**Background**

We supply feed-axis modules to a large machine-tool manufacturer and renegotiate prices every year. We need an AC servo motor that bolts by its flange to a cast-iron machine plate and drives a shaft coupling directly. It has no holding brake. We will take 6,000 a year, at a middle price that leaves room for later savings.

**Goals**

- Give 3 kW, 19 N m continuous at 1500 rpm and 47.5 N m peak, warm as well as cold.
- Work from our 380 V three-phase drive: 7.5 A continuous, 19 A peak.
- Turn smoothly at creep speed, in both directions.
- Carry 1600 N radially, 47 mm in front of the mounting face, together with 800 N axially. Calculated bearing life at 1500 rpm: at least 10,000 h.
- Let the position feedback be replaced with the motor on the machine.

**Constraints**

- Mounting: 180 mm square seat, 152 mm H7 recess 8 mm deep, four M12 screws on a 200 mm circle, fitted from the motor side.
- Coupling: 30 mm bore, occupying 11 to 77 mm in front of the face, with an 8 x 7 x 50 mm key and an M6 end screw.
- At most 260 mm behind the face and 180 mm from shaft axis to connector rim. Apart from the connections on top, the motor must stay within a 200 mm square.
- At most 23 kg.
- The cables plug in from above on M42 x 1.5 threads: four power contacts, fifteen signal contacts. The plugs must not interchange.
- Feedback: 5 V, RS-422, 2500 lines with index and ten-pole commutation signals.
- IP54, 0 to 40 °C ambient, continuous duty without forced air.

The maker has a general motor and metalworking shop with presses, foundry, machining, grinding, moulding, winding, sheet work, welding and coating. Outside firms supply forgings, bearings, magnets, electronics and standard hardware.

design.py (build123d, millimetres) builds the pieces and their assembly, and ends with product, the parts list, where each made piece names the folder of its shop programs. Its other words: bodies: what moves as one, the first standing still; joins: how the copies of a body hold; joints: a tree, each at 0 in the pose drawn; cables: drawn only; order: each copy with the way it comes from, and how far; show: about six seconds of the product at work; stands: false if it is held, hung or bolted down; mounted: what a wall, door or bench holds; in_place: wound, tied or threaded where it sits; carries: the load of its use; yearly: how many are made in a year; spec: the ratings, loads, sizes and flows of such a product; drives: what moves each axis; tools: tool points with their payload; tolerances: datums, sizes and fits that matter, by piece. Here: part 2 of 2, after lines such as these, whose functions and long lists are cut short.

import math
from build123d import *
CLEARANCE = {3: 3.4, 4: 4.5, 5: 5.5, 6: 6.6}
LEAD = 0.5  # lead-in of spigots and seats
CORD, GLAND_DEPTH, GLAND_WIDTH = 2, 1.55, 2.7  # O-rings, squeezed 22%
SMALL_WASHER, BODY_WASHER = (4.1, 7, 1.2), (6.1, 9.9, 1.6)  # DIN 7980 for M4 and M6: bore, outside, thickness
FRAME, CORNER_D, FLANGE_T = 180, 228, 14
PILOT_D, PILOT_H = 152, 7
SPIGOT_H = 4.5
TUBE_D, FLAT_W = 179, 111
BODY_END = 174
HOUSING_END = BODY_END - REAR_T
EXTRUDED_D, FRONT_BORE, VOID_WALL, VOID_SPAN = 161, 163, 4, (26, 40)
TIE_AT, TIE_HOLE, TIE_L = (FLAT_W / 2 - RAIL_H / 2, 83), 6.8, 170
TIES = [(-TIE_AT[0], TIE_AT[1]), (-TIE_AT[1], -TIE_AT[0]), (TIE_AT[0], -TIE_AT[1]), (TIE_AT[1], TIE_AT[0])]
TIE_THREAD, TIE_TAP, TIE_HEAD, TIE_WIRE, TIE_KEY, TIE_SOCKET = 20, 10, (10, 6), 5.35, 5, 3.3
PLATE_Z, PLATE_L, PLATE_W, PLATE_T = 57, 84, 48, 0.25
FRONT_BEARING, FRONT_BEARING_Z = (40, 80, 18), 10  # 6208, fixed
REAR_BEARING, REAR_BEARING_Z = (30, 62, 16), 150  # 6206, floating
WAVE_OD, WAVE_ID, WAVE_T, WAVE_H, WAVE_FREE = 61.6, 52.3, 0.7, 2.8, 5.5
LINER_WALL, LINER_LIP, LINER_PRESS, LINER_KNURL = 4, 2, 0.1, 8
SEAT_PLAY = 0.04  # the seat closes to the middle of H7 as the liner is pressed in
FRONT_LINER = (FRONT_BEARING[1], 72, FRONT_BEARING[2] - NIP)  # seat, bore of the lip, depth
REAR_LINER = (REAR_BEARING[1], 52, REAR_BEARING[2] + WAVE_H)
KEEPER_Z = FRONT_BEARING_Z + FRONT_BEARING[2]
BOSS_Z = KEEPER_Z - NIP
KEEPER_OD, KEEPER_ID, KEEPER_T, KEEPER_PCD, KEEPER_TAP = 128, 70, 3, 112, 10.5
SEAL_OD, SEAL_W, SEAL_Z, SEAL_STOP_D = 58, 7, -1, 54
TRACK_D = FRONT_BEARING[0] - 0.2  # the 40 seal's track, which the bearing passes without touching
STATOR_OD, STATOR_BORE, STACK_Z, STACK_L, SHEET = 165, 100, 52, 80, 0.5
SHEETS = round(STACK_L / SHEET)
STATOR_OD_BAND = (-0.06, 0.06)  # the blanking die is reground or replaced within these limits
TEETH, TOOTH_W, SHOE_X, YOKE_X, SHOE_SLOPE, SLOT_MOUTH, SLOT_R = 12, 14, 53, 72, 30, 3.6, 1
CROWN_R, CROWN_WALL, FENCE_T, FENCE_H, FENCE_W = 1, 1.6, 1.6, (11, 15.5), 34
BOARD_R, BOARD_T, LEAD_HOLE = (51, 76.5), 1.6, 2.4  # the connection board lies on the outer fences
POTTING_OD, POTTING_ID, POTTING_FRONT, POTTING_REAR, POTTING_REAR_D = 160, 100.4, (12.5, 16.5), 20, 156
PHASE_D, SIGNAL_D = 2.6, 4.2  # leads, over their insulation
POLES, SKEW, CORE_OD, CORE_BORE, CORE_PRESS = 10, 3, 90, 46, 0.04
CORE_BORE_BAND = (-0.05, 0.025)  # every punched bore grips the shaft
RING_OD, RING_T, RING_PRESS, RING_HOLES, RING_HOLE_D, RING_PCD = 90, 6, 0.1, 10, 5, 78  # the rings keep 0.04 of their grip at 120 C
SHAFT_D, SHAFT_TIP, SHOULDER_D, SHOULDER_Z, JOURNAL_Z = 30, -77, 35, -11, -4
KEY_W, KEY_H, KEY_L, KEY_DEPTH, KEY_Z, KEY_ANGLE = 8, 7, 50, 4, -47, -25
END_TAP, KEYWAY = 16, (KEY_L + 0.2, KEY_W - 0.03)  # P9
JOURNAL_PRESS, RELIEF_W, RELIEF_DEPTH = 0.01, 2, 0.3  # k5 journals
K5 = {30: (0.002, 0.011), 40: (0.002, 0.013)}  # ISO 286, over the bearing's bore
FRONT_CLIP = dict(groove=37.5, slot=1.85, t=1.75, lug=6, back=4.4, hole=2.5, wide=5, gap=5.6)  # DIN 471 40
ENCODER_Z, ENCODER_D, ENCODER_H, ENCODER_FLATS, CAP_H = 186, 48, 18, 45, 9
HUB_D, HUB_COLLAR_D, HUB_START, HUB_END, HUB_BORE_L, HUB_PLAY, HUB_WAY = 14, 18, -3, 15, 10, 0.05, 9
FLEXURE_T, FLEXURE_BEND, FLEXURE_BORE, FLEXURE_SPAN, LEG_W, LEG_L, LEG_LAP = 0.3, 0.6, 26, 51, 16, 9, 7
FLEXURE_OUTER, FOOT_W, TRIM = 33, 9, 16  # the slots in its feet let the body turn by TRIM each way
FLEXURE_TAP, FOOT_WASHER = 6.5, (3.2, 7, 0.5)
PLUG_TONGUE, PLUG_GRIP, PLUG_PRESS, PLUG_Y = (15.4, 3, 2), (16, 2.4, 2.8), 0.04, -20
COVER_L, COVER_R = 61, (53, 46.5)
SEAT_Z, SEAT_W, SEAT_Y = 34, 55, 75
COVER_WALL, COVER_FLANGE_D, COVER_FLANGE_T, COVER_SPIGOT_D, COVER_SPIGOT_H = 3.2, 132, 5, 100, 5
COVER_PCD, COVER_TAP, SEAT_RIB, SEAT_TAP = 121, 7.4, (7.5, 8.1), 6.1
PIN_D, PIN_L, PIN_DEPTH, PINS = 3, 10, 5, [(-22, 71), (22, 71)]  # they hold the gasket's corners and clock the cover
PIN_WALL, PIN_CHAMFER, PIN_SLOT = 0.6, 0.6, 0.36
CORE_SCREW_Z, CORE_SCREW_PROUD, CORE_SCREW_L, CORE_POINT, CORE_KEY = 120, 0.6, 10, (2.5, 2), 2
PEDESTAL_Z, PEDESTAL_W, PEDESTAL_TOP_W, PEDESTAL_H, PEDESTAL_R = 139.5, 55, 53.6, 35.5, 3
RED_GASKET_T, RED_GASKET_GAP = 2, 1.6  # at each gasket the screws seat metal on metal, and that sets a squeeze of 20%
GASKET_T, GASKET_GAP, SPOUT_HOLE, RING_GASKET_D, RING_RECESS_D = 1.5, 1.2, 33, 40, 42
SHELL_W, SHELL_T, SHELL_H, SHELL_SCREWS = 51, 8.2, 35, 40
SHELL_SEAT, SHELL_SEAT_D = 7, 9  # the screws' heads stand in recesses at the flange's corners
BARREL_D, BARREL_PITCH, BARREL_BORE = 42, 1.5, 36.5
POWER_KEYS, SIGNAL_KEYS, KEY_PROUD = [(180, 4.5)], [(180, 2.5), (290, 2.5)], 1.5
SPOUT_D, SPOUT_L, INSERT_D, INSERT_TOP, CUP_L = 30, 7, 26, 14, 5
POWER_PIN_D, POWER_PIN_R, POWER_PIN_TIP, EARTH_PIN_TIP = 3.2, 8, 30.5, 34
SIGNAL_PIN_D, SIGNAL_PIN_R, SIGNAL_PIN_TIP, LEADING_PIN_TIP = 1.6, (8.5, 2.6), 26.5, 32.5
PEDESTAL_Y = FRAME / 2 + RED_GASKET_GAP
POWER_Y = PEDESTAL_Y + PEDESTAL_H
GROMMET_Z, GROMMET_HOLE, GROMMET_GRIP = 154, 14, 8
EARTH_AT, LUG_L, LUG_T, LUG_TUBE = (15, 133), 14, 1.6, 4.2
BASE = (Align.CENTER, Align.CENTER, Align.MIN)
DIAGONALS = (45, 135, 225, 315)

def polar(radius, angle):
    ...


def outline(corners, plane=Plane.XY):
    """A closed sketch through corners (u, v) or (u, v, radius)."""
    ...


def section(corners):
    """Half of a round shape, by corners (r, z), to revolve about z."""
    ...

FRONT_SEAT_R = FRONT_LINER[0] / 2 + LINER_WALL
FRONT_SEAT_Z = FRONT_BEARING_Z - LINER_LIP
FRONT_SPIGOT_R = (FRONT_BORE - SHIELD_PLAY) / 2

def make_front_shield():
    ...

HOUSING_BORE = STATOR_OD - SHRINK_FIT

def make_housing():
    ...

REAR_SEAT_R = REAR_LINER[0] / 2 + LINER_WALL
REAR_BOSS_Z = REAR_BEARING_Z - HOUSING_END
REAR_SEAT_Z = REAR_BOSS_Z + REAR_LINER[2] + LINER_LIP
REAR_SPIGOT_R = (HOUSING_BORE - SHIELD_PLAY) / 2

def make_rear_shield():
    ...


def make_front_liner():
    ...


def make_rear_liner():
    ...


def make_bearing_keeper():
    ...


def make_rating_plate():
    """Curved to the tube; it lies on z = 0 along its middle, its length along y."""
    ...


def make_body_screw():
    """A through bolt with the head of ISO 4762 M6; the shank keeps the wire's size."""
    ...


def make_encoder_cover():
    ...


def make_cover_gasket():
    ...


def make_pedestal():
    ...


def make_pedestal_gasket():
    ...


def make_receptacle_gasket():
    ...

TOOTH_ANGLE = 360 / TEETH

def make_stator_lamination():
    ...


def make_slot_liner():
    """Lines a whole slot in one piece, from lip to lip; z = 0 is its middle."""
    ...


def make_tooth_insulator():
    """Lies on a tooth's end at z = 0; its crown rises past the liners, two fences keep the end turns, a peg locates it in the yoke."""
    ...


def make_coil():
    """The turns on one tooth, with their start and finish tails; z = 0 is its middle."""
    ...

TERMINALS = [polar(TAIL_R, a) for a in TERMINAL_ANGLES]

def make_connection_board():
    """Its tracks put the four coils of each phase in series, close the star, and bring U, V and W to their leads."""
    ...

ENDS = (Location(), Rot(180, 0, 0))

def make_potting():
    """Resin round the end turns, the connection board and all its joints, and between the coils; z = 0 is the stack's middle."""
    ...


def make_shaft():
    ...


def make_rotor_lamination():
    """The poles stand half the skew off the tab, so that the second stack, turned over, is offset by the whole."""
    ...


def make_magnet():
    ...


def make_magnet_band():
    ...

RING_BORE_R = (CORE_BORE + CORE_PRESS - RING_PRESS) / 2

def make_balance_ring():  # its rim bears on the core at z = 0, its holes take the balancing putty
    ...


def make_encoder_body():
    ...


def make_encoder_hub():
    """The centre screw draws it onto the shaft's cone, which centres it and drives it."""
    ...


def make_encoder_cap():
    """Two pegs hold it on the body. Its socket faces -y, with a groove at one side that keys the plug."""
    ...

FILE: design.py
def make_flexure():
    """A plate with two pairs of bent legs, soft across the axis (under 150 N/mm) and stiff against turning.

    Two legs are riveted to the body's flats; the other two end in slotted feet, whose upper face lies in z = 0.
    """
    t, bend, plate = FLEXURE_T, FLEXURE_BEND, -LEG_L
    side, end = ENCODER_FLATS / 2, FLEXURE_SPAN / 2
    with BuildPart() as flexure:
        with BuildSketch(Plane.XY.offset(plate - t)):
            Circle(side - 1)
            Circle(FLEXURE_BORE / 2, mode=Mode.SUBTRACT)
        extrude(amount=t)
        riveted = [(side - 5, plate), (side, plate, bend), (side, LEG_LAP), (side + t, LEG_LAP), (side + t, plate - t, bend + t), (side - 5, plate - t)]
        footed = [(side - 5, plate), (end - t, plate, bend), (end - t, 0, bend + t), (FLEXURE_OUTER - 3, 0), (FLEXURE_OUTER - 3, -t), (end, -t, bend), (end, plate - t, bend + t), (side - 5, plate - t)]
        for angle, leg in ((0, footed), (90, riveted), (180, footed), (270, riveted)):
            extrude(outline(leg, Plane.XZ.rotated((0, 0, angle))), amount=LEG_W / 2, both=True)
        with BuildSketch(Plane.XY.offset(-t)), PolarLocations(0, 2):
            SlotArc(Edge.make_circle(FLEXURE_OUTER, start_angle=-TRIM, end_angle=TRIM), FOOT_W)
            SlotArc(Edge.make_circle(FLEXURE_OUTER, start_angle=-TRIM, end_angle=TRIM), CLEARANCE[3], mode=Mode.SUBTRACT)
        extrude(amount=t)
        with Locations((0, 0, LEG_LAP / 2)), GridLocations(LEG_W - 6, ENCODER_FLATS + 2 * t + 0.8, 2, 2):
            Cylinder(1.8, 0.8, rotation=(90, 0, 0))
    return flexure.part


def plug_tongue(less=0.0):
    with BuildPart() as tongue:
        Box(PLUG_TONGUE[0] - less, *PLUG_TONGUE[1:], align=(Align.CENTER, Align.MIN, Align.CENTER))
        with Locations((PLUG_TONGUE[0] / 4, 0, 0)):
            Box(1, PLUG_TONGUE[1], PLUG_GRIP[2] / 2, align=(Align.CENTER, Align.MIN, Align.MIN))
    return tongue.part


def make_lead_plug():
    with BuildPart() as plug:
        add(plug_tongue())
        Box(*PLUG_GRIP, align=(Align.CENTER, Align.MAX, Align.CENTER))
    return plug.part


# ---------------------------------------------------------------- receptacles, standing on z = 0

POWER_PINS = [polar(POWER_PIN_R, a) for a in (-45, 135, 45, 225)]  # earth, U, V, W
SIGNAL_PINS = [polar(SIGNAL_PIN_R[0], a) for a in (-45, 45)]  # screen and 0 V, which mate first
SIGNAL_PINS += [polar(SIGNAL_PIN_R[0], a) for a in range(-15, 315, 30) if a != 45] + [polar(SIGNAL_PIN_R[1], a) for a in (0, 120, 240)]


def insert_collar():
    """Keeps a contact insert in its shell, and keys it."""
    with BuildPart() as collar:
        with BuildSketch(Plane.XY.offset(SHELL_SEAT)):
            Circle(INSERT_D / 2 + 1)
            Rectangle(INSERT_D + 5, 3)
        extrude(amount=3)
    return collar.part


def receptacle_shell(keys):
    root, crest, first = BARREL_D / 2 - 0.55 * BARREL_PITCH, BARREL_D / 2, SHELL_T + 1
    turns = int((SHELL_H - first - 2.5) / BARREL_PITCH)
    thread = [(r, first + (k + f) * BARREL_PITCH) for k in range(turns) for r, f in ((root, 0.1), (crest, 0.42), (crest, 0.58), (root, 0.9))]
    with BuildPart() as shell:
        with BuildSketch():
            RectangleRounded(SHELL_W, SHELL_W, PEDESTAL_R)
            with GridLocations(SHELL_SCREWS, SHELL_SCREWS, 2, 2):
                Circle(CLEARANCE[4] / 2, mode=Mode.SUBTRACT)
        extrude(amount=SHELL_T)
        with BuildSketch(Plane.XY.offset(SHELL_SEAT)), PolarLocations(0, 4), Locations(((SHELL_SCREWS - SHELL_SEAT_D) / 2,) * 2):
            RectangleRounded(2 * SHELL_SEAT_D, 2 * SHELL_SEAT_D, SHELL_SEAT_D / 2, align=(Align.MIN, Align.MIN))
        extrude(amount=SHELL_T, mode=Mode.SUBTRACT)
        revolve(section([(0, -SPOUT_L), (SPOUT_D / 2, -SPOUT_L), (SPOUT_D / 2, 1), (root, 1), *thread, (root, SHELL_H, 0.8), (0, SHELL_H)]), Axis.Z)
        with Locations((0, 0, SHELL_H)):
            CounterBoreHole(INSERT_D / 2, BARREL_BORE / 2, SHELL_H - INSERT_TOP, SHELL_H + SPOUT_L)
        add(insert_collar(), mode=Mode.SUBTRACT)
        for angle, width in keys:  # they stand higher than any pin
            with Locations((0, 0, INSERT_TOP)), PolarLocations(BARREL_BORE / 2, 1, angle):
                Box(2 * KEY_PROUD, width, SHELL_H - INSERT_TOP - LEAD, align=BASE)
    return shell.part


def contact_insert(pins, d):
    with BuildPart() as insert:
        with Locations((0, 0, -SPOUT_L)):
            Cylinder(INSERT_D / 2, SPOUT_L + INSERT_TOP, align=BASE)
        add(insert_collar())
        with Locations(*pins):
            Hole(d / 2)
    return insert.part


def contact_pin(d, tip):
    """A pin with a round nose, a barb in front of the insert and a solder cup behind it."""
    cup = -SPOUT_L - CUP_L
    with BuildPart() as pin:
        revolve(section([(0, -SPOUT_L - 1), (d / 2 - 0.15, -SPOUT_L - 1), (d / 2 - 0.15, cup), (d / 2 + 0.3, cup), (d / 2 + 0.3, -SPOUT_L), (d / 2, -SPOUT_L),
                         (d / 2, INSERT_TOP), (d / 2 + 0.3, INSERT_TOP), (d / 2, INSERT_TOP + 1.5), (d / 2, tip, 0.45 * d), (0, tip)]), Axis.Z)
    return pin.part


# ---------------------------------------------------------------- standard parts


def socket_screw(d, length):
    """ISO 4762."""
    head, key = {4: (7, 3), 5: (8.5, 4)}[d]
    with BuildPart() as screw:
        revolve(section([(0, -length), (0.4 * d, -length), (d / 2, 0.1 * d - length), (d / 2, 0), (head / 2, 0), (head / 2, 0.9 * d), (head / 2 - 0.1 * d, d), (0, d)]), Axis.Z)
        with BuildSketch(Plane.XY.offset(d)):
            RegularPolygon(key / 2, 6, major_radius=False)
        extrude(amount=-0.55 * d, mode=Mode.SUBTRACT)
    return screw.part


def domed_screw(d, length):
    """ISO 7045 with a cross recess in M3, ISO 7380 with a socket in M4."""
    head, high, dome = {3: (5.6, 2.4, 1.3), 4: (7.6, 2.2, 1.8)}[d]
    with BuildPart() as screw:
        revolve(section([(0, -length), (0.4 * d, -length), (d / 2, 0.1 * d - length), (d / 2, 0), (head / 2, 0), (head / 2, high, dome), (0, high)]), Axis.Z)
        with BuildSketch(Plane.XY.offset(high)):
            if d == 4:
                RegularPolygon(1.25, 6, major_radius=False)
            else:
                Rectangle(d, d / 4)
                Rectangle(d / 4, d)
        extrude(amount=-0.6 * high, mode=Mode.SUBTRACT)
    return screw.part


def plain_washer(bore, outside, thickness):
    """ISO 7089."""
    with BuildPart() as washer:
        Cylinder(outside / 2, thickness, align=BASE)
        Hole(bore / 2)
    return washer.part


def spring_washer(bore, outside, thickness):
    """DIN 7980, pressed flat."""
    with BuildPart() as washer:
        Cylinder(outside / 2, thickness, align=BASE)
        Hole(bore / 2)
        with Locations(Location((outside / 2, 0, thickness / 2), (30, 0, 0))):
            Box(outside / 2, 0.3, 4 * thickness, mode=Mode.SUBTRACT)
    return washer.part


def ball_track(bore, outside, width, play):
    with BuildPart() as track:
        with Locations((0, 0, width / 2)):
            Torus((bore + outside) / 4, 0.15 * (outside - bore) + play)
    return track.part


def bearing_inner(bore, outside, width):
    land = bore / 2 + 0.16 * (outside - bore)
    with BuildPart() as ring:
        revolve(section([(bore / 2, 0, 0.06 * width), (land, 0), (land, width), (bore / 2, width, 0.06 * width)]), Axis.Z)
        add(ball_track(bore, outside, width, 0.03), mode=Mode.SUBTRACT)
    return ring.part


def bearing_outer(bore, outside, width):
    """The outer ring with the balls and seals that it carries."""
    lip, land = bore / 2 + 0.16 * (outside - bore) + 0.05, outside / 2 - 0.16 * (outside - bore)
    with BuildPart() as ring:
        revolve(section([(lip, 0.3), (land, 0.3), (land, 0), (outside / 2, 0, 0.06 * width), (outside / 2, width, 0.06 * width), (land, width), (land, width - 0.3), (lip, width - 0.3)]), Axis.Z)
        add(ball_track(bore, outside, width, 0))
    return ring.part


def circlip(groove, slot, t, lug, back, hole, wide, gap):
    """DIN 471, sprung into its groove."""
    inner, across = groove / 2, (gap + wide) / 2
    with BuildPart() as ring:
        with BuildSketch():
            with Locations((0, 0.2 * back)):
                Circle(inner + 0.8 * back)
            with Locations((-across, -0.6 * inner), (across, -0.6 * inner)):
                Rectangle(wide, inner + lug, align=(Align.CENTER, Align.MAX))
            Circle(inner + lug, mode=Mode.INTERSECT)
            Circle(inner, mode=Mode.SUBTRACT)
            Rectangle(gap, inner + 2 * lug, align=(Align.CENTER, Align.MAX), mode=Mode.SUBTRACT)
            down = math.sqrt((inner + lug - hole) ** 2 - across**2)
            with Locations((-across, -down), (across, -down)):
                Circle(hole / 2, mode=Mode.SUBTRACT)
        extrude(amount=t)
    return ring.part


def make_wave_washer():
    wave = (WAVE_H - WAVE_T) / 2
    rims = [Edge.make_spline([(*polar(d / 2, a), wave + polar(wave, 3 * a)[0]) for a in range(0, 360, 10)], periodic=True) for d in (WAVE_ID, WAVE_OD)]
    with BuildPart() as washer:
        extrude(Face.make_surface_from_curves(*rims), amount=WAVE_T, dir=(0, 0, 1))
    return washer.part


def make_shaft_seal():
    """DIN 3760 AS; the air side lies on z = 0."""
    r, h, w = TRACK_D / 2, (SEAL_OD - TRACK_D) / 2, SEAL_W
    ring = [(0.93, 0), (1, 0.1), (1, 0.9), (0.93, 1), (0.76, 1), (0.72, 0.95), (0.72, 0.28)]
    lips = [(0.3, 0.28), (0.25, 0.42), (0.3, 0.56), (0.41, 0.6), (0.41, 0.72), (0.3, 0.76), (0.36, 0.88), (0.23, 0.95), (0, 0.72), (0.205, 0.28), (0.21, 0.18), (0, 0.1), (0, 0.04), (0.22, 0)]
    with BuildPart() as seal:
        revolve(section([(r + a * h, b * w) for a, b in ring] + [(r + a * w, b * w) for a, b in lips]), Axis.Z)
    return seal.part


def o_ring(bore):
    with BuildPart() as ring:
        Torus((bore + CORD) / 2, CORD / 2)
    return ring.part


def make_key():
    with BuildPart() as key:
        with BuildSketch():
            SlotOverall(KEY_L, KEY_W)
        extrude(amount=KEY_H)
        chamfer(key.faces().filter_by(Axis.Z).edges(), 0.3)
    return key.part


def make_cover_pin():
    """ISO 8752, as it sits in its hole; it runs down from z = 0."""
    with BuildPart() as pin:
        with Locations((0, 0, -PIN_L / 2)):
            Cylinder(PIN_D / 2, PIN_L)
            chamfer(pin.edges().filter_by(GeomType.CIRCLE), PIN_CHAMFER, 0.5 * PIN_WALL)
            Cylinder(PIN_D / 2 - PIN_WALL, PIN_L, mode=Mode.SUBTRACT)
        with Locations((0, -PIN_D / 2, -PIN_L / 2)):
            Box(PIN_SLOT, PIN_D, PIN_L, mode=Mode.SUBTRACT)
    return pin.part


def make_core_screw():
    """ISO 4028 M4, with a long dog point; it runs down from z = 0."""
    point, neck = CORE_POINT[0] / 2, CORE_POINT[1] - CORE_SCREW_L
    with BuildPart() as screw:
        revolve(section([(0, -CORE_SCREW_L), (point, -CORE_SCREW_L), (point, neck), (2, neck), (2, -0.4), (1.6, 0), (0, 0)]), Axis.Z)
        with BuildSketch():
            RegularPolygon(CORE_KEY / 2, 6, major_radius=False)
        extrude(amount=-2.5, mode=Mode.SUBTRACT)
    return screw.part


def make_grommet():
    """Pushed in from z = 0 until the bead on its nose opens behind the wall."""
    r = GROMMET_HOLE / 2
    with BuildPart() as grommet:
        revolve(section([(r - 2, 2, 0.8), (r + 2, 2, 0.8), (r + 2, 0), (r, 0), (r, -GROMMET_GRIP), (r + 0.6, -GROMMET_GRIP), (r - 0.6, -GROMMET_GRIP - 2), (r - 2, -GROMMET_GRIP - 2, 0.8)]), Axis.Z)
    return grommet.part


def make_earth_lug():
    with BuildPart() as lug:
        with BuildSketch():
            Circle(4)
            Rectangle(4, 8, align=(Align.MIN, Align.CENTER))
            Circle(2.15, mode=Mode.SUBTRACT)
        extrude(amount=LUG_T)
        with BuildSketch(Plane.YZ.offset(4)), Locations((0, LUG_T / 2)):
            RectangleRounded(8, LUG_T, 0.3)
        with BuildSketch(Plane.YZ.offset(LUG_L / 2)), Locations((0, LUG_TUBE / 2)):
            RectangleRounded(LUG_TUBE, LUG_TUBE, LUG_TUBE / 2 - 0.1)
        loft()
        extrude(lug.faces().sort_by(Axis.X)[-1], amount=LUG_L / 2)
        with BuildSketch(Plane.YZ.offset(LUG_L)), Locations((0, LUG_TUBE / 2)):
            Circle(1.3)
        extrude(amount=-LUG_L / 2, mode=Mode.SUBTRACT)
    return lug.part


# ---------------------------------------------------------------- places

AXIS_H = FRAME / 2
MOTOR = Location(Plane((0, 0, AXIS_H), x_dir=(0, 1, 0), z_dir=(1, 0, 0)))
ROTOR = MOTOR * Rot(0, 0, KEY_ANGLE)
ENCODER = MOTOR * Pos(0, 0, ENCODER_Z)
STACK_MID = STACK_Z + STACK_L / 2
POWER = Pos(PEDESTAL_Z, 0, AXIS_H + POWER_Y)
SIGNAL = Pos(BODY_END + SEAT_Z, 0, AXIS_H + SEAT_Y)
EARTH = Pos(EARTH_AT[1], EARTH_AT[0], FRAME)
LUG_ANGLE = math.degrees(math.atan2(POWER_PINS[0][1] - EARTH_AT[0], PEDESTAL_Z + POWER_PINS[0][0] - EARTH_AT[1]))
BOARD_Z, PLUG_Z = STACK_Z + STACK_L + FENCE_H[1], ENCODER_Z + ENCODER_H + CAP_H / 2
SHELL_CORNERS = [(x * SHELL_SCREWS / 2, y * SHELL_SCREWS / 2) for x in (-1, 1) for y in (-1, 1)]

if __name__ == "__main__":
    stator_sheet, rotor_sheet, magnet, coil = make_stator_lamination(), make_rotor_lamination(), make_magnet(), make_coil()
    insulator, slot_liner, balance_ring, gasket = make_tooth_insulator(), make_slot_liner(), make_balance_ring(), make_receptacle_gasket()
    teeth = [MOTOR * Pos(0, 0, STACK_MID) * Rot(0, 0, k * TOOTH_ANGLE) for k in range(TEETH)]
    rows = [ROTOR * Pos(0, 0, STACK_MID) * end for end in ENDS[::-1]]
    core = [rows[0] * Pos(0, 0, k * SHEET) for k in reversed(range(SHEETS // 2))] + [rows[1] * Pos(0, 0, k * SHEET) for k in range(SHEETS // 2)]
    poles = [row * Rot(0, 0, SKEW / 2 + k * 360 / POLES) for row in rows for k in range(POLES)]
    feet = [ENCODER * Pos(x * FLEXURE_OUTER, 0) for x in (-1, 1)]
    small_washer, cover_screws = spring_washer(*SMALL_WASHER), [MOTOR * Pos(*polar(COVER_PCD / 2, a), BODY_END + COVER_FLANGE_T) for a in DIAGONALS]
    assembly = Compound(children=[
        MOTOR * make_front_shield(),  # Front shield-1
        MOTOR * Pos(0, 0, FLANGE_T) * make_housing(),  # Housing-1
        MOTOR * Pos(0, 0, HOUSING_END) * make_rear_shield(),  # Rear shield-1
        MOTOR * Pos(0, 0, BODY_END) * make_encoder_cover(),  # Encoder cover-1
        Location(Plane((PLATE_Z + PLATE_L / 2, -TUBE_D / 2, AXIS_H), x_dir=(0, 0, 1), z_dir=(0, -1, 0))) * make_rating_plate(),  # Rating plate-1
        *[MOTOR * Pos(x, y, BODY_END) * spring_washer(*BODY_WASHER) for x, y in TIES],  # Body washer
        *[MOTOR * Pos(x, y, BODY_END + BODY_WASHER[2]) * make_body_screw() for x, y in TIES],  # Body screw
        *[place * small_washer for place in [*cover_screws, EARTH * Pos(0, 0, LUG_T)]],  # Small washer
        *[place * Pos(0, 0, SMALL_WASHER[2]) * socket_screw(4, 12) for place in cover_screws],  # Cover screw
        MOTOR * Pos(0, 0, FLANGE_T + GLAND_DEPTH / 2) * o_ring(FRONT_BORE),  # Front O-ring-1
        MOTOR * Pos(0, 0, HOUSING_END - GLAND_DEPTH / 2) * o_ring(STATOR_OD),  # Rear O-ring-1
        MOTOR * Pos(0, 0, BODY_END + (GASKET_GAP - GASKET_T) / 2) * make_cover_gasket(),  # Cover gasket-1
        *[MOTOR * Pos(x, y, BODY_END - PIN_DEPTH + PIN_L) * make_cover_pin() for x, y in PINS],  # Cover pin
        MOTOR * Pos(0, 0, SEAL_Z) * make_shaft_seal(),  # Shaft seal-1
        MOTOR * Pos(0, 0, FRONT_SEAT_Z) * make_front_liner(),  # Front liner-1
        MOTOR * Pos(0, 0, FRONT_BEARING_Z) * bearing_outer(*FRONT_BEARING),  # Front bearing outer-1
        ROTOR * Pos(0, 0, FRONT_BEARING_Z) * bearing_inner(*FRONT_BEARING),  # Front bearing inner-1
        ROTOR * Pos(0, 0, FRONT_BEARING_Z - FRONT_CLIP["t"]) * circlip(**FRONT_CLIP),  # Shaft circlip-1
        MOTOR * Pos(0, 0, KEEPER_Z) * make_bearing_keeper(),  # Bearing keeper-1
        *[MOTOR * Pos(*polar(KEEPER_PCD / 2, a), KEEPER_Z + KEEPER_T) * socket_screw(5, 12) for a in DIAGONALS],  # Keeper screw
        MOTOR * Pos(0, 0, HOUSING_END + REAR_SEAT_Z) * ENDS[1] * make_rear_liner(),  # Rear liner-1
        MOTOR * Pos(0, 0, REAR_BEARING_Z) * bearing_outer(*REAR_BEARING),  # Rear bearing outer-1
        ROTOR * Pos(0, 0, REAR_BEARING_Z) * bearing_inner(*REAR_BEARING),  # Rear bearing inner-1
        MOTOR * Pos(0, 0, REAR_BEARING_Z + REAR_BEARING[2]) * make_wave_washer(),  # Wave washer-1
        *[MOTOR * Pos(0, 0, STACK_Z + k * SHEET) * stator_sheet for k in range(SHEETS)],  # Stator lamination
        *[tooth * Rot(0, 0, TOOTH_ANGLE / 2) * slot_liner for tooth in teeth],  # Slot liner
        *[tooth * end * Pos(0, 0, STACK_L / 2) * insulator for end in ENDS for tooth in teeth],  # Tooth insulator
        *[tooth * coil for tooth in teeth],  # Coil
        MOTOR * Pos(0, 0, BOARD_Z) * make_connection_board(),  # Connection board-1
        teeth[0] * make_potting(),  # Potting-1
        ROTOR * make_shaft(),  # Shaft-1
        ROTOR * Pos(SHAFT_D / 2 - KEY_DEPTH, 0, KEY_Z) * Rot(0, 90, 0) * make_key(),  # Key-1
        *[place * rotor_sheet for place in core],  # Rotor lamination
        *[pole * magnet for pole in poles[::2]],  # Magnet
        *[pole * make_magnet() for pole in poles[1::2]],  # South magnet
        ROTOR * Pos(0, 0, STACK_Z) * make_magnet_band(),  # Magnet band-1
        *[row * Pos(0, 0, STACK_L / 2) * balance_ring for row in rows],  # Balance ring
        ENCODER * make_encoder_body(),  # Encoder body-1
        ENCODER * make_encoder_hub(),  # Encoder hub-1
        ENCODER * Pos(0, 0, ENCODER_H) * make_encoder_cap(),  # Encoder cap-1
        ENCODER * make_flexure(),  # Flexure-1
        ENCODER * Pos(0, 0, HUB_END) * socket_screw(4, 16),  # Hub screw-1
        *[foot * plain_washer(*FOOT_WASHER) for foot in feet],  # Encoder washer
        *[foot * Pos(0, 0, FOOT_WASHER[2]) * domed_screw(3, 6) for foot in feet],  # Encoder screw
        MOTOR * Pos(0, PLUG_Y, PLUG_Z) * make_lead_plug(),  # Lead plug-1
        Pos(PEDESTAL_Z, 0, FRAME + (RED_GASKET_GAP - RED_GASKET_T) / 2) * make_pedestal_gasket(),  # Pedestal gasket-1
        Pos(PEDESTAL_Z, 0, AXIS_H + PEDESTAL_Y) * make_pedestal(),  # Pedestal-1
        *[place * Pos(0, 0, -(GASKET_GAP + GASKET_T) / 2) * gasket for place in (POWER, SIGNAL)],  # Receptacle gasket
        POWER * receptacle_shell(POWER_KEYS),  # Power receptacle-1
        POWER * contact_insert(POWER_PINS, POWER_PIN_D),  # Power insert-1
        POWER * Pos(*POWER_PINS[0]) * contact_pin(POWER_PIN_D, EARTH_PIN_TIP),  # Earth pin-1
        *[POWER * Pos(*at) * contact_pin(POWER_PIN_D, POWER_PIN_TIP) for at in POWER_PINS[1:]],  # Phase pin
        *[POWER * Pos(x, y, SHELL_SEAT) * socket_screw(4, 50) for x, y in SHELL_CORNERS],  # Pedestal screw
        SIGNAL * receptacle_shell(SIGNAL_KEYS),  # Encoder receptacle-1
        SIGNAL * contact_insert(SIGNAL_PINS, SIGNAL_PIN_D),  # Encoder insert-1
        *[SIGNAL * Pos(*at) * contact_pin(SIGNAL_PIN_D, LEADING_PIN_TIP) for at in SIGNAL_PINS[:2]],  # Leading pin
        *[SIGNAL * Pos(*at) * contact_pin(SIGNAL_PIN_D, SIGNAL_PIN_TIP) for at in SIGNAL_PINS[2:]],  # Signal pin
        *[SIGNAL * Pos(x, y, SHELL_SEAT) * domed_screw(4, 12) for x, y in SHELL_CORNERS],  # Receptacle screw
        Pos(GROMMET_Z, 0, FRAME) * make_grommet(),  # Grommet-1
        Pos(CORE_SCREW_Z, 0, FRAME + CORE_SCREW_PROUD) * make_core_screw(),  # Core screw-1
        EARTH * Rot(0, 0, LUG_ANGLE) * make_earth_lug(),  # Earth lug-1
        EARTH * Pos(0, 0, LUG_T + SMALL_WASHER[2]) * socket_screw(4, 10),  # Earth screw-1
    ])


# ---------------------------------------------------------------- wiring

# Each lead makes a loop in the pedestal, so that the receptacle lifts 25 for soldering; the earth's is the longest.
# Points as along, across, above the housing, heading, climb, in the order of POWER_PINS
LOOPS = [[(1.5, -21, 21, 170, 45), (-19.5, 4, 15, 70, -65), (-9, 6.5, 4, -15, -10)],
         [(11.5, 13.5, 11.5, 115, 5), (1.5, 19.5, 11, -175, 0), (-6.5, 14, 13, -115, 25)],
         [(5.5, -16.5, 21, -155, -5), (-10.5, -13, 11.5, 115, -30), (-8, 0.5, 8.5, 50, 10)],
         [(7.5, 11, 13.5, 135, 0), (-3, 13.5, 11, -160, -15), (-10, 5, 10.5, -100, 15)]]
# Out of the potting, U, V and W each bend toward a point (across, up); V passes more (across, up, along, heading); then their places in the grommet
LEAD_BEND, AIMS = 8, [(0, 74), (-22, 46), (0, 74)]
SWEEPS = [[], [(-22, 46, 159, (1, 0, -0.05)), (-6, 53, 158, (0.7, 0.7, -0.05)), (0, 68, 159, (0, 1, 0))], []]
IN_GROMMET = [(1.7, -1), (0, 2), (-1.7, -1)]


def spot(x, y, z, way=None):
    """A point of a cable, and its heading there, given in the motor frame."""
    return ["frame", [z, x, AXIS_H + y], *([[way[2], way[0], way[1]]] if way else [])]


def on_ring(radius, angle, z):
    """A point of a wire that runs round the axis."""
    return spot(*polar(radius, angle), z, (*polar(1, angle + 90), 0))


def loop_to(pin):
    """A lead's loop in the pedestal, and the solder cup of this pin."""
    points = []
    for along, across, up, heading, climb in LOOPS[pin]:
        level, rise = polar(1, climb)
        ahead, aside = polar(level, heading)
        points.append(spot(across, FRAME / 2 + up, PEDESTAL_Z + along, (aside, rise, ahead)))
    return [*points, spot(POWER_PINS[pin][1], POWER_Y - SPOUT_L - CUP_L, PEDESTAL_Z + POWER_PINS[pin][0], (0, 1, 0))]


def phase_lead(phase, colour):
    """From its hole in the connection board out of the resin, through the grommet, and up to its pin."""
    (x, y), (across, along), face = TERMINALS[phase], IN_GROMMET[phase], STACK_Z + STACK_L + POTTING_REAR
    way = (Vector(AIMS[phase]) - Vector(x, y)).normalized()
    rise = [spot(x, y, z, (0, 0, 1)) for z in (BOARD_Z + BOARD_T, face - 1)]
    crest = spot(x + LEAD_BEND * way.X, y + LEAD_BEND * way.Y, face - 1 + LEAD_BEND, tuple(way))
    up = [spot(across, y, GROMMET_Z + along, (0, 1, 0)) for y in (FRAME / 2 - GROMMET_GRIP, FRAME / 2)]
    return {"d": PHASE_D, "finish": colour, "through": [*rise, crest, *[spot(*point) for point in SWEEPS[phase]], *up, *loop_to(phase + 1)]}


LOOP_R = 40
LUG_WAY = (polar(1, LUG_ANGLE)[1], 0, polar(1, LUG_ANGLE)[0])

# Supply rails, all from the servo drive in its cabinet, which also holds the fuses, the overcurrent trip, the stop circuit (STO) and the braking resistor:
# - Motor: 3 x 380 V, 7.5 A rated, 19 A peak, on pins U, V and W of the power receptacle (40 A contacts); three 2.5 mm2 FEP leads
#   reach the connection board, whose tracks (7 wide, 105 um) put four coils in series and close the star.
# - Earth: the long pin of the power receptacle, by a 2.5 mm2 lead to a lug and screw of its own on a bare spot of the housing;
#   shields, cover, pedestal and both shells are screwed to it on bare metal.
# - Encoder: 5 V, 0.2 A, and six RS-422 pairs (A, B, Z, U, V, W), from the encoder receptacle by a screened 15-core lead
#   to the encoder's socket (1 A contacts); its half turn round the encoder is slack for phasing and for lifting the cover.
# There is no brake, fan or thermistor.
CABLES = [
    *[phase_lead(phase, colour) for phase, colour in enumerate(("red plastic", "white plastic", "blue plastic"))],
    {"d": PHASE_D, "finish": "#9acd32 plastic", "through": [
        spot(EARTH_AT[0] + (LUG_L - 1) * LUG_WAY[0], FRAME / 2 + LUG_TUBE / 2, EARTH_AT[1] + (LUG_L - 1) * LUG_WAY[2], LUG_WAY), *loop_to(0)]},
    {"d": SIGNAL_D, "finish": "grey rubber", "through": [
        spot(0, PLUG_Y - PLUG_GRIP[1], PLUG_Z, (0, -1, 0)), spot(15, -36, PLUG_Z, (1, 0.1, 0)), *[on_ring(LOOP_R, a, PLUG_Z) for a in (-35, 0, 35)],
        spot(15, 39, PLUG_Z, (-0.85, 0.5, 0)), spot(0, SEAT_Y - SPOUT_L - CUP_L, BODY_END + SEAT_Z, (0, 1, 0))]},
]

# ---------------------------------------------------------------- product


def copies(name, count, first=1):
    return [f"{name}-{k}" for k in range(first, first + count)]


def made(folder, material, finish, **more):
    return {"folder": folder, "material": material, "finish": finish, **more}


def bought(name, material, finish, grams, **more):
    return {"bought": name, "material": material, "finish": finish, "grams": grams, **more}


def put(names, way, travel):
    return {"put": [names] if isinstance(names, str) else names, "from": way, "travel": travel}


def stacked(sheets):
    return [{"put": sheets[:1]}, *[put(sheet, REAR, 2) for sheet in sheets[1:]]]


def outward(angle):
    return [0, *polar(1, angle)]


def fit(d, z, size):
    """The limits of a round face, named at a point clear of keyways and notches."""
    return {"at": [*polar(d / 2, DIAGONALS[1]), z], "size": size}


def journal_fit(bearing, z):
    bore, _, width = bearing
    return fit(bore + JOURNAL_PRESS, z + width / 2, [round(limit - JOURNAL_PRESS, 3) for limit in K5[bore]])


def liner_fits(sizes, seat_size):
    seat, _, depth = sizes
    return [fit(seat + 2 * LINER_WALL + LINER_PRESS, LINER_LIP + depth / 4, "h7"), fit(seat + SEAT_PLAY, LINER_LIP + depth / 2, seat_size)]


FRONT, REAR, TOP = [-1, 0, 0], [1, 0, 0], [0, 0, 1]
BLACK = "#232325 paint"
STATOR_SHEETS, ROTOR_SHEETS = copies("Stator lamination", SHEETS), copies("Rotor lamination", SHEETS)
ROTOR_STACKS = ROTOR_SHEETS[:SHEETS // 2], ROTOR_SHEETS[SHEETS // 2:]
MAGNETS = [magnet for pair in zip(copies("Magnet", POLES), copies("South magnet", POLES)) for magnet in pair]  # north and south in turn, round each row
COILS, INSULATORS, SLOT_LINERS = copies("Coil", TEETH), copies("Tooth insulator", 2 * TEETH), copies("Slot liner", TEETH)
ENCODER_PARTS, COVER_PINS = ["Encoder body-1", "Encoder hub-1", "Encoder cap-1", "Flexure-1"], copies("Cover pin", len(PINS))
ARC_MAGNET = "arc magnet NdFeB N38SH, R45 x 40 x 3.9, nickel plated, magnetised through its thickness"
SERVO_ENCODER = ("optical servo encoder 48 mm with own bearings and slotted spring plate, 9 mm 1:10 taper hub with M5 jacking thread, "
                 "2500 lines with index and 10-pole U V W, RS-422, 5 V 0.2 A, -20 to 120 C")
POWER_RECEPTACLE = "square-flange circular receptacle M42 x 1.5, 4 pins, one wide key, 500 V 40 A, IP65"
SIGNAL_RECEPTACLE = "square-flange circular receptacle M42 x 1.5, 15 pins, two narrow keys, 250 V 5 A, IP65"
BEARING_6208, BEARING_6206 = "deep groove ball bearing 6208-2RS, 40 x 80 x 18, 29 kN", "deep groove ball bearing 6206-2RS, 30 x 62 x 16, 19.5 kN"
MAGNET_ANGLES = [KEY_ANGLE + way * (SKEW / 2 + k * 360 / POLES) for way in (-1, 1) for k in range(POLES)]

product = {
    "name": "AC servo motor, 180 frame, 3 kW",
    "yearly": 6000,
    "pieces": {
        "Front shield": made("front_shield", "aluminium A356", BLACK,  # the flange's face and the pilot's rim stay bright as turned
                             threads=[{"male": False, "d": 6, "pitch": 1, "from": [x, y, FLANGE_T], "to": [x, y, FLANGE_T - TIE_TAP]} for x, y in TIES]),
        "Housing": made("housing", "aluminium 6063-T6", BLACK,
                        threads=[{"male": False, "d": 4, "pitch": 0.7, "from": [0, FRAME / 2, CORE_SCREW_Z - FLANGE_T], "to": [0, STATOR_OD / 2, CORE_SCREW_Z - FLANGE_T]}]),
        "Rear shield": made("rear_shield", "aluminium A380", BLACK),
        "Encoder cover": made("encoder_cover", "aluminium A380", BLACK),
        "Pedestal": made("pedestal", "aluminium A380", BLACK),
        "Pedestal gasket": made("pedestal_gasket", "silicone", "#c01824 rubber"),
        "Receptacle gasket": made("receptacle_gasket", "rubber NBR", "black rubber"),
        "Cover gasket": made("cover_gasket", "rubber NBR", "black rubber"),
        "Rating plate": made("rating_plate", "PET", "#dcdcdc plastic"),
        "Front liner": made("front_liner", "structural steel S355", "bright steel"),
        "Rear liner": made("rear_liner", "structural steel S355", "bright steel"),
        "Bearing keeper": made("bearing_keeper", "mild steel S235", "zinc steel"),
        "Body screw": made("body_screw", "bolt steel 23MnB4", "zinc steel", threads=[{"male": True, "d": 6, "pitch": 1, "from": [0, 0, -TIE_L], "to": [0, 0, TIE_THREAD - TIE_L]}]),
        "Stator lamination": made("stator_lamination", "electrical steel M400-50A", "grey steel"),
        "Slot liner": made("slot_liner", "PET", "#f2efe4 plastic"),  # class F laminate, polyester film between two fleeces
        "Tooth insulator": made("tooth_insulator", "PBT-GF30 V0", "#e6d2a0 plastic"),
        "Shaft": made("shaft", "steel C45", "polished steel", threads=[{"male": False, "d": 6, "pitch": 1, "from": [0, 0, SHAFT_TIP], "to": [0, 0, SHAFT_TIP + END_TAP]}]),
        "Rotor lamination": made("rotor_lamination", "electrical steel M400-50A", "grey steel"),
        "Balance ring": made("balance_ring", "aluminium 6061-T6", "aluminium"),
        "Connection board": made("connection_board", "FR4", "green plastic"),
        "Encoder body": bought(SERVO_ENCODER, "aluminium", "aluminium", 70),
        "Encoder hub": bought(SERVO_ENCODER, "brass", "brass", 20),
        "Encoder cap": bought(SERVO_ENCODER, "PBT-GF30", "#77787c plastic", 15),
        "Flexure": bought(SERVO_ENCODER, "stainless spring steel 301", "stainless steel", 5),
        "Coil": bought("enamelled copper winding wire 1.4 mm, grade 2, class F, 52 turns", "copper", "copper", 167),
        "Potting": bought("mineral-filled epoxy potting resin, class F", "epoxy resin", "#e4e0d6 plastic", 520),
        "Magnet": bought(ARC_MAGNET + ", north pole outside", "neodymium", "nickel", 25),
        "South magnet": bought(ARC_MAGNET + ", south pole outside", "neodymium", "nickel", 25),

        "Magnet band": bought("glass-fibre banding tape in epoxy, 0.3 mm, class F", "glass fibre epoxy", "#c8b878 plastic", 14),
        "Front bearing outer": bought(BEARING_6208, "bearing steel 100Cr6", "bright steel", 250),
        "Front bearing inner": bought(BEARING_6208, "bearing steel 100Cr6", "bright steel", 120),
        "Rear bearing outer": bought(BEARING_6206, "bearing steel 100Cr6", "bright steel", 135),
        "Rear bearing inner": bought(BEARING_6206, "bearing steel 100Cr6", "bright steel", 65),
        "Wave washer": bought(f"wave spring washer for bearing 6206, 61.6 x 52.3 x 0.7, 120 N, free height {WAVE_FREE}", "spring steel", "bright steel", 4.6),
        "Shaft circlip": bought("shaft circlip DIN 471 40 x 1.75, groove 37.5 x 1.85", "spring steel", "blackened spring steel", 6, flexible=True),
        "Shaft seal": bought("rotary shaft seal 40 x 58 x 7, type AS, nbr", "rubber", "black rubber", 21),
        "Front O-ring": {"bought": f"ORING {FRONT_BORE}x{CORD}"},
        "Rear O-ring": {"bought": f"ORING {STATOR_OD}x{CORD}"},
        "Key": bought("parallel key DIN6885 A 8 x 7 x 50, steel C45", "steel C45", "bright steel", 21),
        "Cover pin": bought(f"slotted spring pin ISO 8752 {PIN_D} x {PIN_L}, heavy duty, 6.32 kN", "spring steel", "oiled spring steel", 0.326, flexible=True),
        "Core screw": bought("hexagon socket set screw with dog point ISO 4028, M4 x 10, 45H", "zinc steel", "zinc steel", 0.7,
                             threads=[{"male": True, "d": 4, "pitch": 0.7, "from": [0, 0, CORE_POINT[1] - CORE_SCREW_L], "to": [0, 0, 0]}]),
        "Lead plug": bought("keyed crimp plug for the encoder, 15 ways at 1 mm, 50 V 1 A, 125 C", "PA6-GF30", "white plastic", 0.2),
        "Power receptacle": bought(POWER_RECEPTACLE, "aluminium", BLACK, 70),
        "Power insert": bought(POWER_RECEPTACLE, "bakelite", "black plastic", 15),
        "Earth pin": bought(POWER_RECEPTACLE, "brass", "silver", 3),
        "Phase pin": bought(POWER_RECEPTACLE, "brass", "silver", 3),
        "Encoder receptacle": bought(SIGNAL_RECEPTACLE, "aluminium", BLACK, 70),
        "Encoder insert": bought(SIGNAL_RECEPTACLE, "bakelite", "black plastic", 15),
        "Leading pin": bought(SIGNAL_RECEPTACLE, "brass", "silver", 0.8),
        "Signal pin": bought(SIGNAL_RECEPTACLE, "brass", "silver", 0.7),
        "Grommet": bought("push-in silicone grommet for a 14 mm hole, 14 x 10, 8 mm wall", "silicone", "black rubber", 1.3),
        "Earth lug": bought("bare ring terminal 2.5 mm2, M4", "copper, tinned", "tin", 1.2),
        "Small washer": bought("spring lock washer M4, DIN 7980, square section, 4.1 x 7 x 1.2", "zinc steel", "zinc steel", 0.2),
        "Body washer": bought("spring lock washer M6, DIN 7980, square section, 6.1 x 9.9 x 1.6", "zinc steel", "zinc steel", 0.5),
        # Screws that have no spring washer go in with threadlocker, which is not drawn
        "Keeper screw": {"bought": "ISO4762 M5x12"},
        "Cover screw": {"bought": "ISO4762 M4x12", "finish": "zinc steel"},
        "Pedestal screw": {"bought": "ISO4762 M4x50", "finish": "zinc steel"},
        "Receptacle screw": {"bought": "ISO7380 M4x12", "finish": "zinc steel"},
        "Earth screw": {"bought": "ISO4762 M4x10", "finish": "zinc steel"},
        "Hub screw": {"bought": "ISO4762 M4x16"},
        "Encoder screw": {"bought": "ISO7045 M3x6"},
        "Encoder washer": {"bought": "ISO7089 M3"},
    },
    "bodies": {
        "frame": ["Front shield-1"],
        "rotor": ["Shaft-1", "Key-1", *ROTOR_SHEETS, *MAGNETS, "Magnet band-1", *copies("Balance ring", 2), "Front bearing inner-1", "Rear bearing inner-1",
                  "Shaft circlip-1", "Encoder hub-1", "Hub screw-1"],
    },
    "joins": [
        ["Front liner-1", "Front shield-1", "press"], ["Rear liner-1", "Rear shield-1", "press"], ["Shaft seal-1", "Front shield-1", "press"],
        *[[pin, "Rear shield-1", "press"] for pin in COVER_PINS], ["Rating plate-1", "Housing-1", "glue"], ["Grommet-1", "Housing-1", "snap"],
        ["Core screw-1", "Housing-1", "glue"],  # threadlocker
        # The sheets of a stack also grip each other by their interlocks, which are not listed pair by pair
        *[[sheet, "Housing-1", "press"] for sheet in STATOR_SHEETS],  # shrunk in
        *[[coil, "Connection board-1", "solder"] for coil in COILS],
        # The resin also soaks the slots, and bonds every sheet
        *[[piece, "Potting-1", "glue"] for piece in COILS + INSULATORS + SLOT_LINERS + ["Connection board-1", STATOR_SHEETS[0], STATOR_SHEETS[-1]]],
        *[[piece, "Shaft-1", "press"] for piece in ROTOR_SHEETS + copies("Balance ring", 2) + ["Key-1", "Front bearing inner-1", "Rear bearing inner-1"]],
        # Each magnet is bonded to all the sheets of its stack, of which the middle one is named
        *[[magnet, ROTOR_SHEETS[SHEETS // 4 + k // POLES * SHEETS // 2], "glue"] for k, magnet in enumerate(MAGNETS)],
        *[[magnet, "Magnet band-1", "tie"] for magnet in MAGNETS],
        ["Lead plug-1", "Encoder cap-1", "press"],  # the plug has a friction latch
    ],
    "joints": [{"name": "shaft", "type": "hinge", "on": "frame", "moves": "rotor", "at": [0, 0, AXIS_H], "axis": REAR}],
    "drives": [{"joint": "shaft", "by": ["Coil-1", "Magnet-1"], "rated": 19, "peak": 47.5, "speed": 1500 * 6, "brake": False}],
    "tools": [{"on": "Shaft-1", "at": [KEY_Z, 0, AXIS_H], "payload_kg": 163}],
    "carries": [{"on": ["Shaft-1"], "newtons": 1600}],
    "tolerances": {
        "Stator lamination": {"features": [fit(STATOR_OD, SHEET / 2, list(STATOR_OD_BAND))]},
        "Housing": {"features": [fit(HOUSING_BORE, STACK_MID - FLANGE_T, "JS7"), fit(FRONT_BORE, SPIGOT_H, "JS7")]},
        "Rotor lamination": {"features": [fit(CORE_BORE, SHEET / 2, list(CORE_BORE_BAND))]},
        "Balance ring": {"features": [fit(2 * RING_BORE_R, RING_T / 2, "H7")]},
        "Shaft": {"features": [fit(SHAFT_D, KEY_Z, "h6"), fit(CORE_BORE + CORE_PRESS, STACK_MID, "js5"),
                               journal_fit(FRONT_BEARING, FRONT_BEARING_Z), journal_fit(REAR_BEARING, REAR_BEARING_Z)]},
        "Front shield": {"features": [fit(PILOT_D, -PILOT_H / 2, "h7"), fit(2 * FRONT_SEAT_R, (FRONT_SEAT_Z + BOSS_Z) / 2, "H7"),
                                      fit(2 * FRONT_SPIGOT_R, FLANGE_T + SPIGOT_H / 2, "h6")]},
        "Rear shield": {"features": [fit(2 * REAR_SEAT_R, (REAR_BOSS_Z + REAR_SEAT_Z) / 2, "H7"), fit(2 * REAR_SPIGOT_R, -SPIGOT_H / 2, "h6")]},
        "Front liner": {"features": liner_fits(FRONT_LINER, "JS6")},
        "Rear liner": {"features": liner_fits(REAR_LINER, "H6")},  # the floating bearing's seat never closes on it
    },
    "cables": CABLES,
    "order": [
        {"group": "stator", "steps": [
            *stacked(STATOR_SHEETS),
            put(SLOT_LINERS, REAR, STACK_L + 10), put(INSULATORS[:TEETH], REAR, 10), put(INSULATORS[TEETH:], FRONT, 10),
            # The 24 tails and three leads are soldered to the board, and the resin is poured over all of it under vacuum.
            {"put": COILS, "in_place": "wound"}, put("Connection board-1", REAR, 10), {"put": ["Potting-1"], "in_place": "poured"}]},
        {"group": "front stack", "steps": stacked(ROTOR_STACKS[0])},
        {"group": "rear stack", "steps": stacked(ROTOR_STACKS[1])},
        {"group": "rotor", "steps": [
            {"put": ["Shaft-1"]}, put("Balance ring-1", REAR, 150), put("@front stack", REAR, 145), put("@rear stack", REAR, 105), put("Balance ring-2", REAR, 65),
            *[put(magnet, outward(angle), 15) for magnet, angle in zip(MAGNETS, MAGNET_ANGLES)],
            {"put": ["Magnet band-1"], "in_place": "wound"}, put(["Rear bearing inner-1", "Rear bearing outer-1"], REAR, 50)]},
        {"group": "front end", "steps": [
            {"put": ["Front shield-1"]}, put("Front liner-1", REAR, 30), put(["Front bearing inner-1", "Front bearing outer-1"], REAR, 30),
            put("Bearing keeper-1", REAR, 20), put(copies("Keeper screw", 4), REAR, 20), put("@rotor", REAR, 120),
            # A thin sleeve guards the seal's track while the circlip passes.
            put("Shaft circlip-1", FRONT, 95), put("Front O-ring-1", REAR, 190)]},
        {"group": "rear end", "steps": [{"put": ["Rear shield-1"]}, put("Rear liner-1", FRONT, 30), put(COVER_PINS, REAR, 15), put("Wave washer-1", FRONT, 30), put("Rear O-ring-1", FRONT, 25)]},
        # At 200 C the housing's bore is 0.4 wider than the stator, which drops to its shoulder; the balance rings too go on hot.
        {"put": ["Housing-1"]}, put("@stator", REAR, 140), put("Core screw-1", TOP, 15), put("Grommet-1", TOP, 20),
        # The shrink fit draws the housing's ends slightly oval, so the greased spigots are pushed home over their last 2 mm.
        put("@front end", FRONT, 190), put("@rear end", REAR, 50), put(copies("Body washer", 4), REAR, 10), put(copies("Body screw", 4), REAR, 180),
        put("Shaft seal-1", FRONT, 95), put("Key-1", outward(KEY_ANGLE), 15),
        # Phasing: the hub is screwed onto its cone at any angle, with the shaft held by its key. Direct current from U to V then locks the rotor,
        # the body is turned until its U track switches, and the feet are screwed to the pair of pads that shows in their slots.
        put(ENCODER_PARTS, REAR, 25), put("Hub screw-1", REAR, 35), put("Lead plug-1", [0, 0, -1], 12),
        put(copies("Encoder washer", 2), REAR, 35), put(copies("Encoder screw", 2), REAR, 35),
        # The leads are drawn through cover and pedestal as these go on, and soldered to each receptacle before it is seated.
        put("Cover gasket-1", REAR, 45), put("Encoder cover-1", REAR, 50), put(copies("Small washer", 4), REAR, 65), put(copies("Cover screw", 4), REAR, 70),
        put("Receptacle gasket-2", TOP, 25), put(["Encoder receptacle-1", "Encoder insert-1", *copies("Leading pin", 2), *copies("Signal pin", 13)], TOP, 40),
        put(copies("Receptacle screw", 4), TOP, 50), put("Earth lug-1", TOP, 10), put("Small washer-5", TOP, 10), put("Earth screw-1", TOP, 20),
        put("Pedestal gasket-1", TOP, 15), put("Pedestal-1", TOP, 20), put("Receptacle gasket-1", TOP, 10),
        put(["Power receptacle-1", "Power insert-1", "Earth pin-1", *copies("Phase pin", 3)], TOP, 25), put(copies("Pedestal screw", 4), TOP, 85),
        put("Rating plate-1", [0, -1, 0], 15),
    ],
    "show": [*[{"move": {"shaft": angle}, "seconds": 0.6} for angle in (90, 180, 270)], {"move": {"shaft": 0}, "seconds": 1.2}, {"move": {"shaft": 360}, "seconds": 3, "steady": True}],
    "stands": False,
    "mounted": ["Front shield-1"],
    "spec": {
        "grams": 20000,
        "size": [BODY_END + COVER_L - SHAFT_TIP, FRAME, AXIS_H + POWER_Y + SHELL_H],
        "volts": 380, "watts": 3000, "ip": 54,
        "mates": [["Front shield-1", "PCD 200"], ["Shaft-1", "M6"]],
        "loads": [{"joint": "shaft", "newton_metres": 47.5}, {"on": "Shaft-1", "newtons": 1600, "way": [0, 0, -1], "at": [KEY_Z, 0, AXIS_H]},
                  {"on": "Shaft-1", "newtons": 800, "way": REAR, "at": [SHAFT_TIP, 0, AXIS_H]}],
    },
}
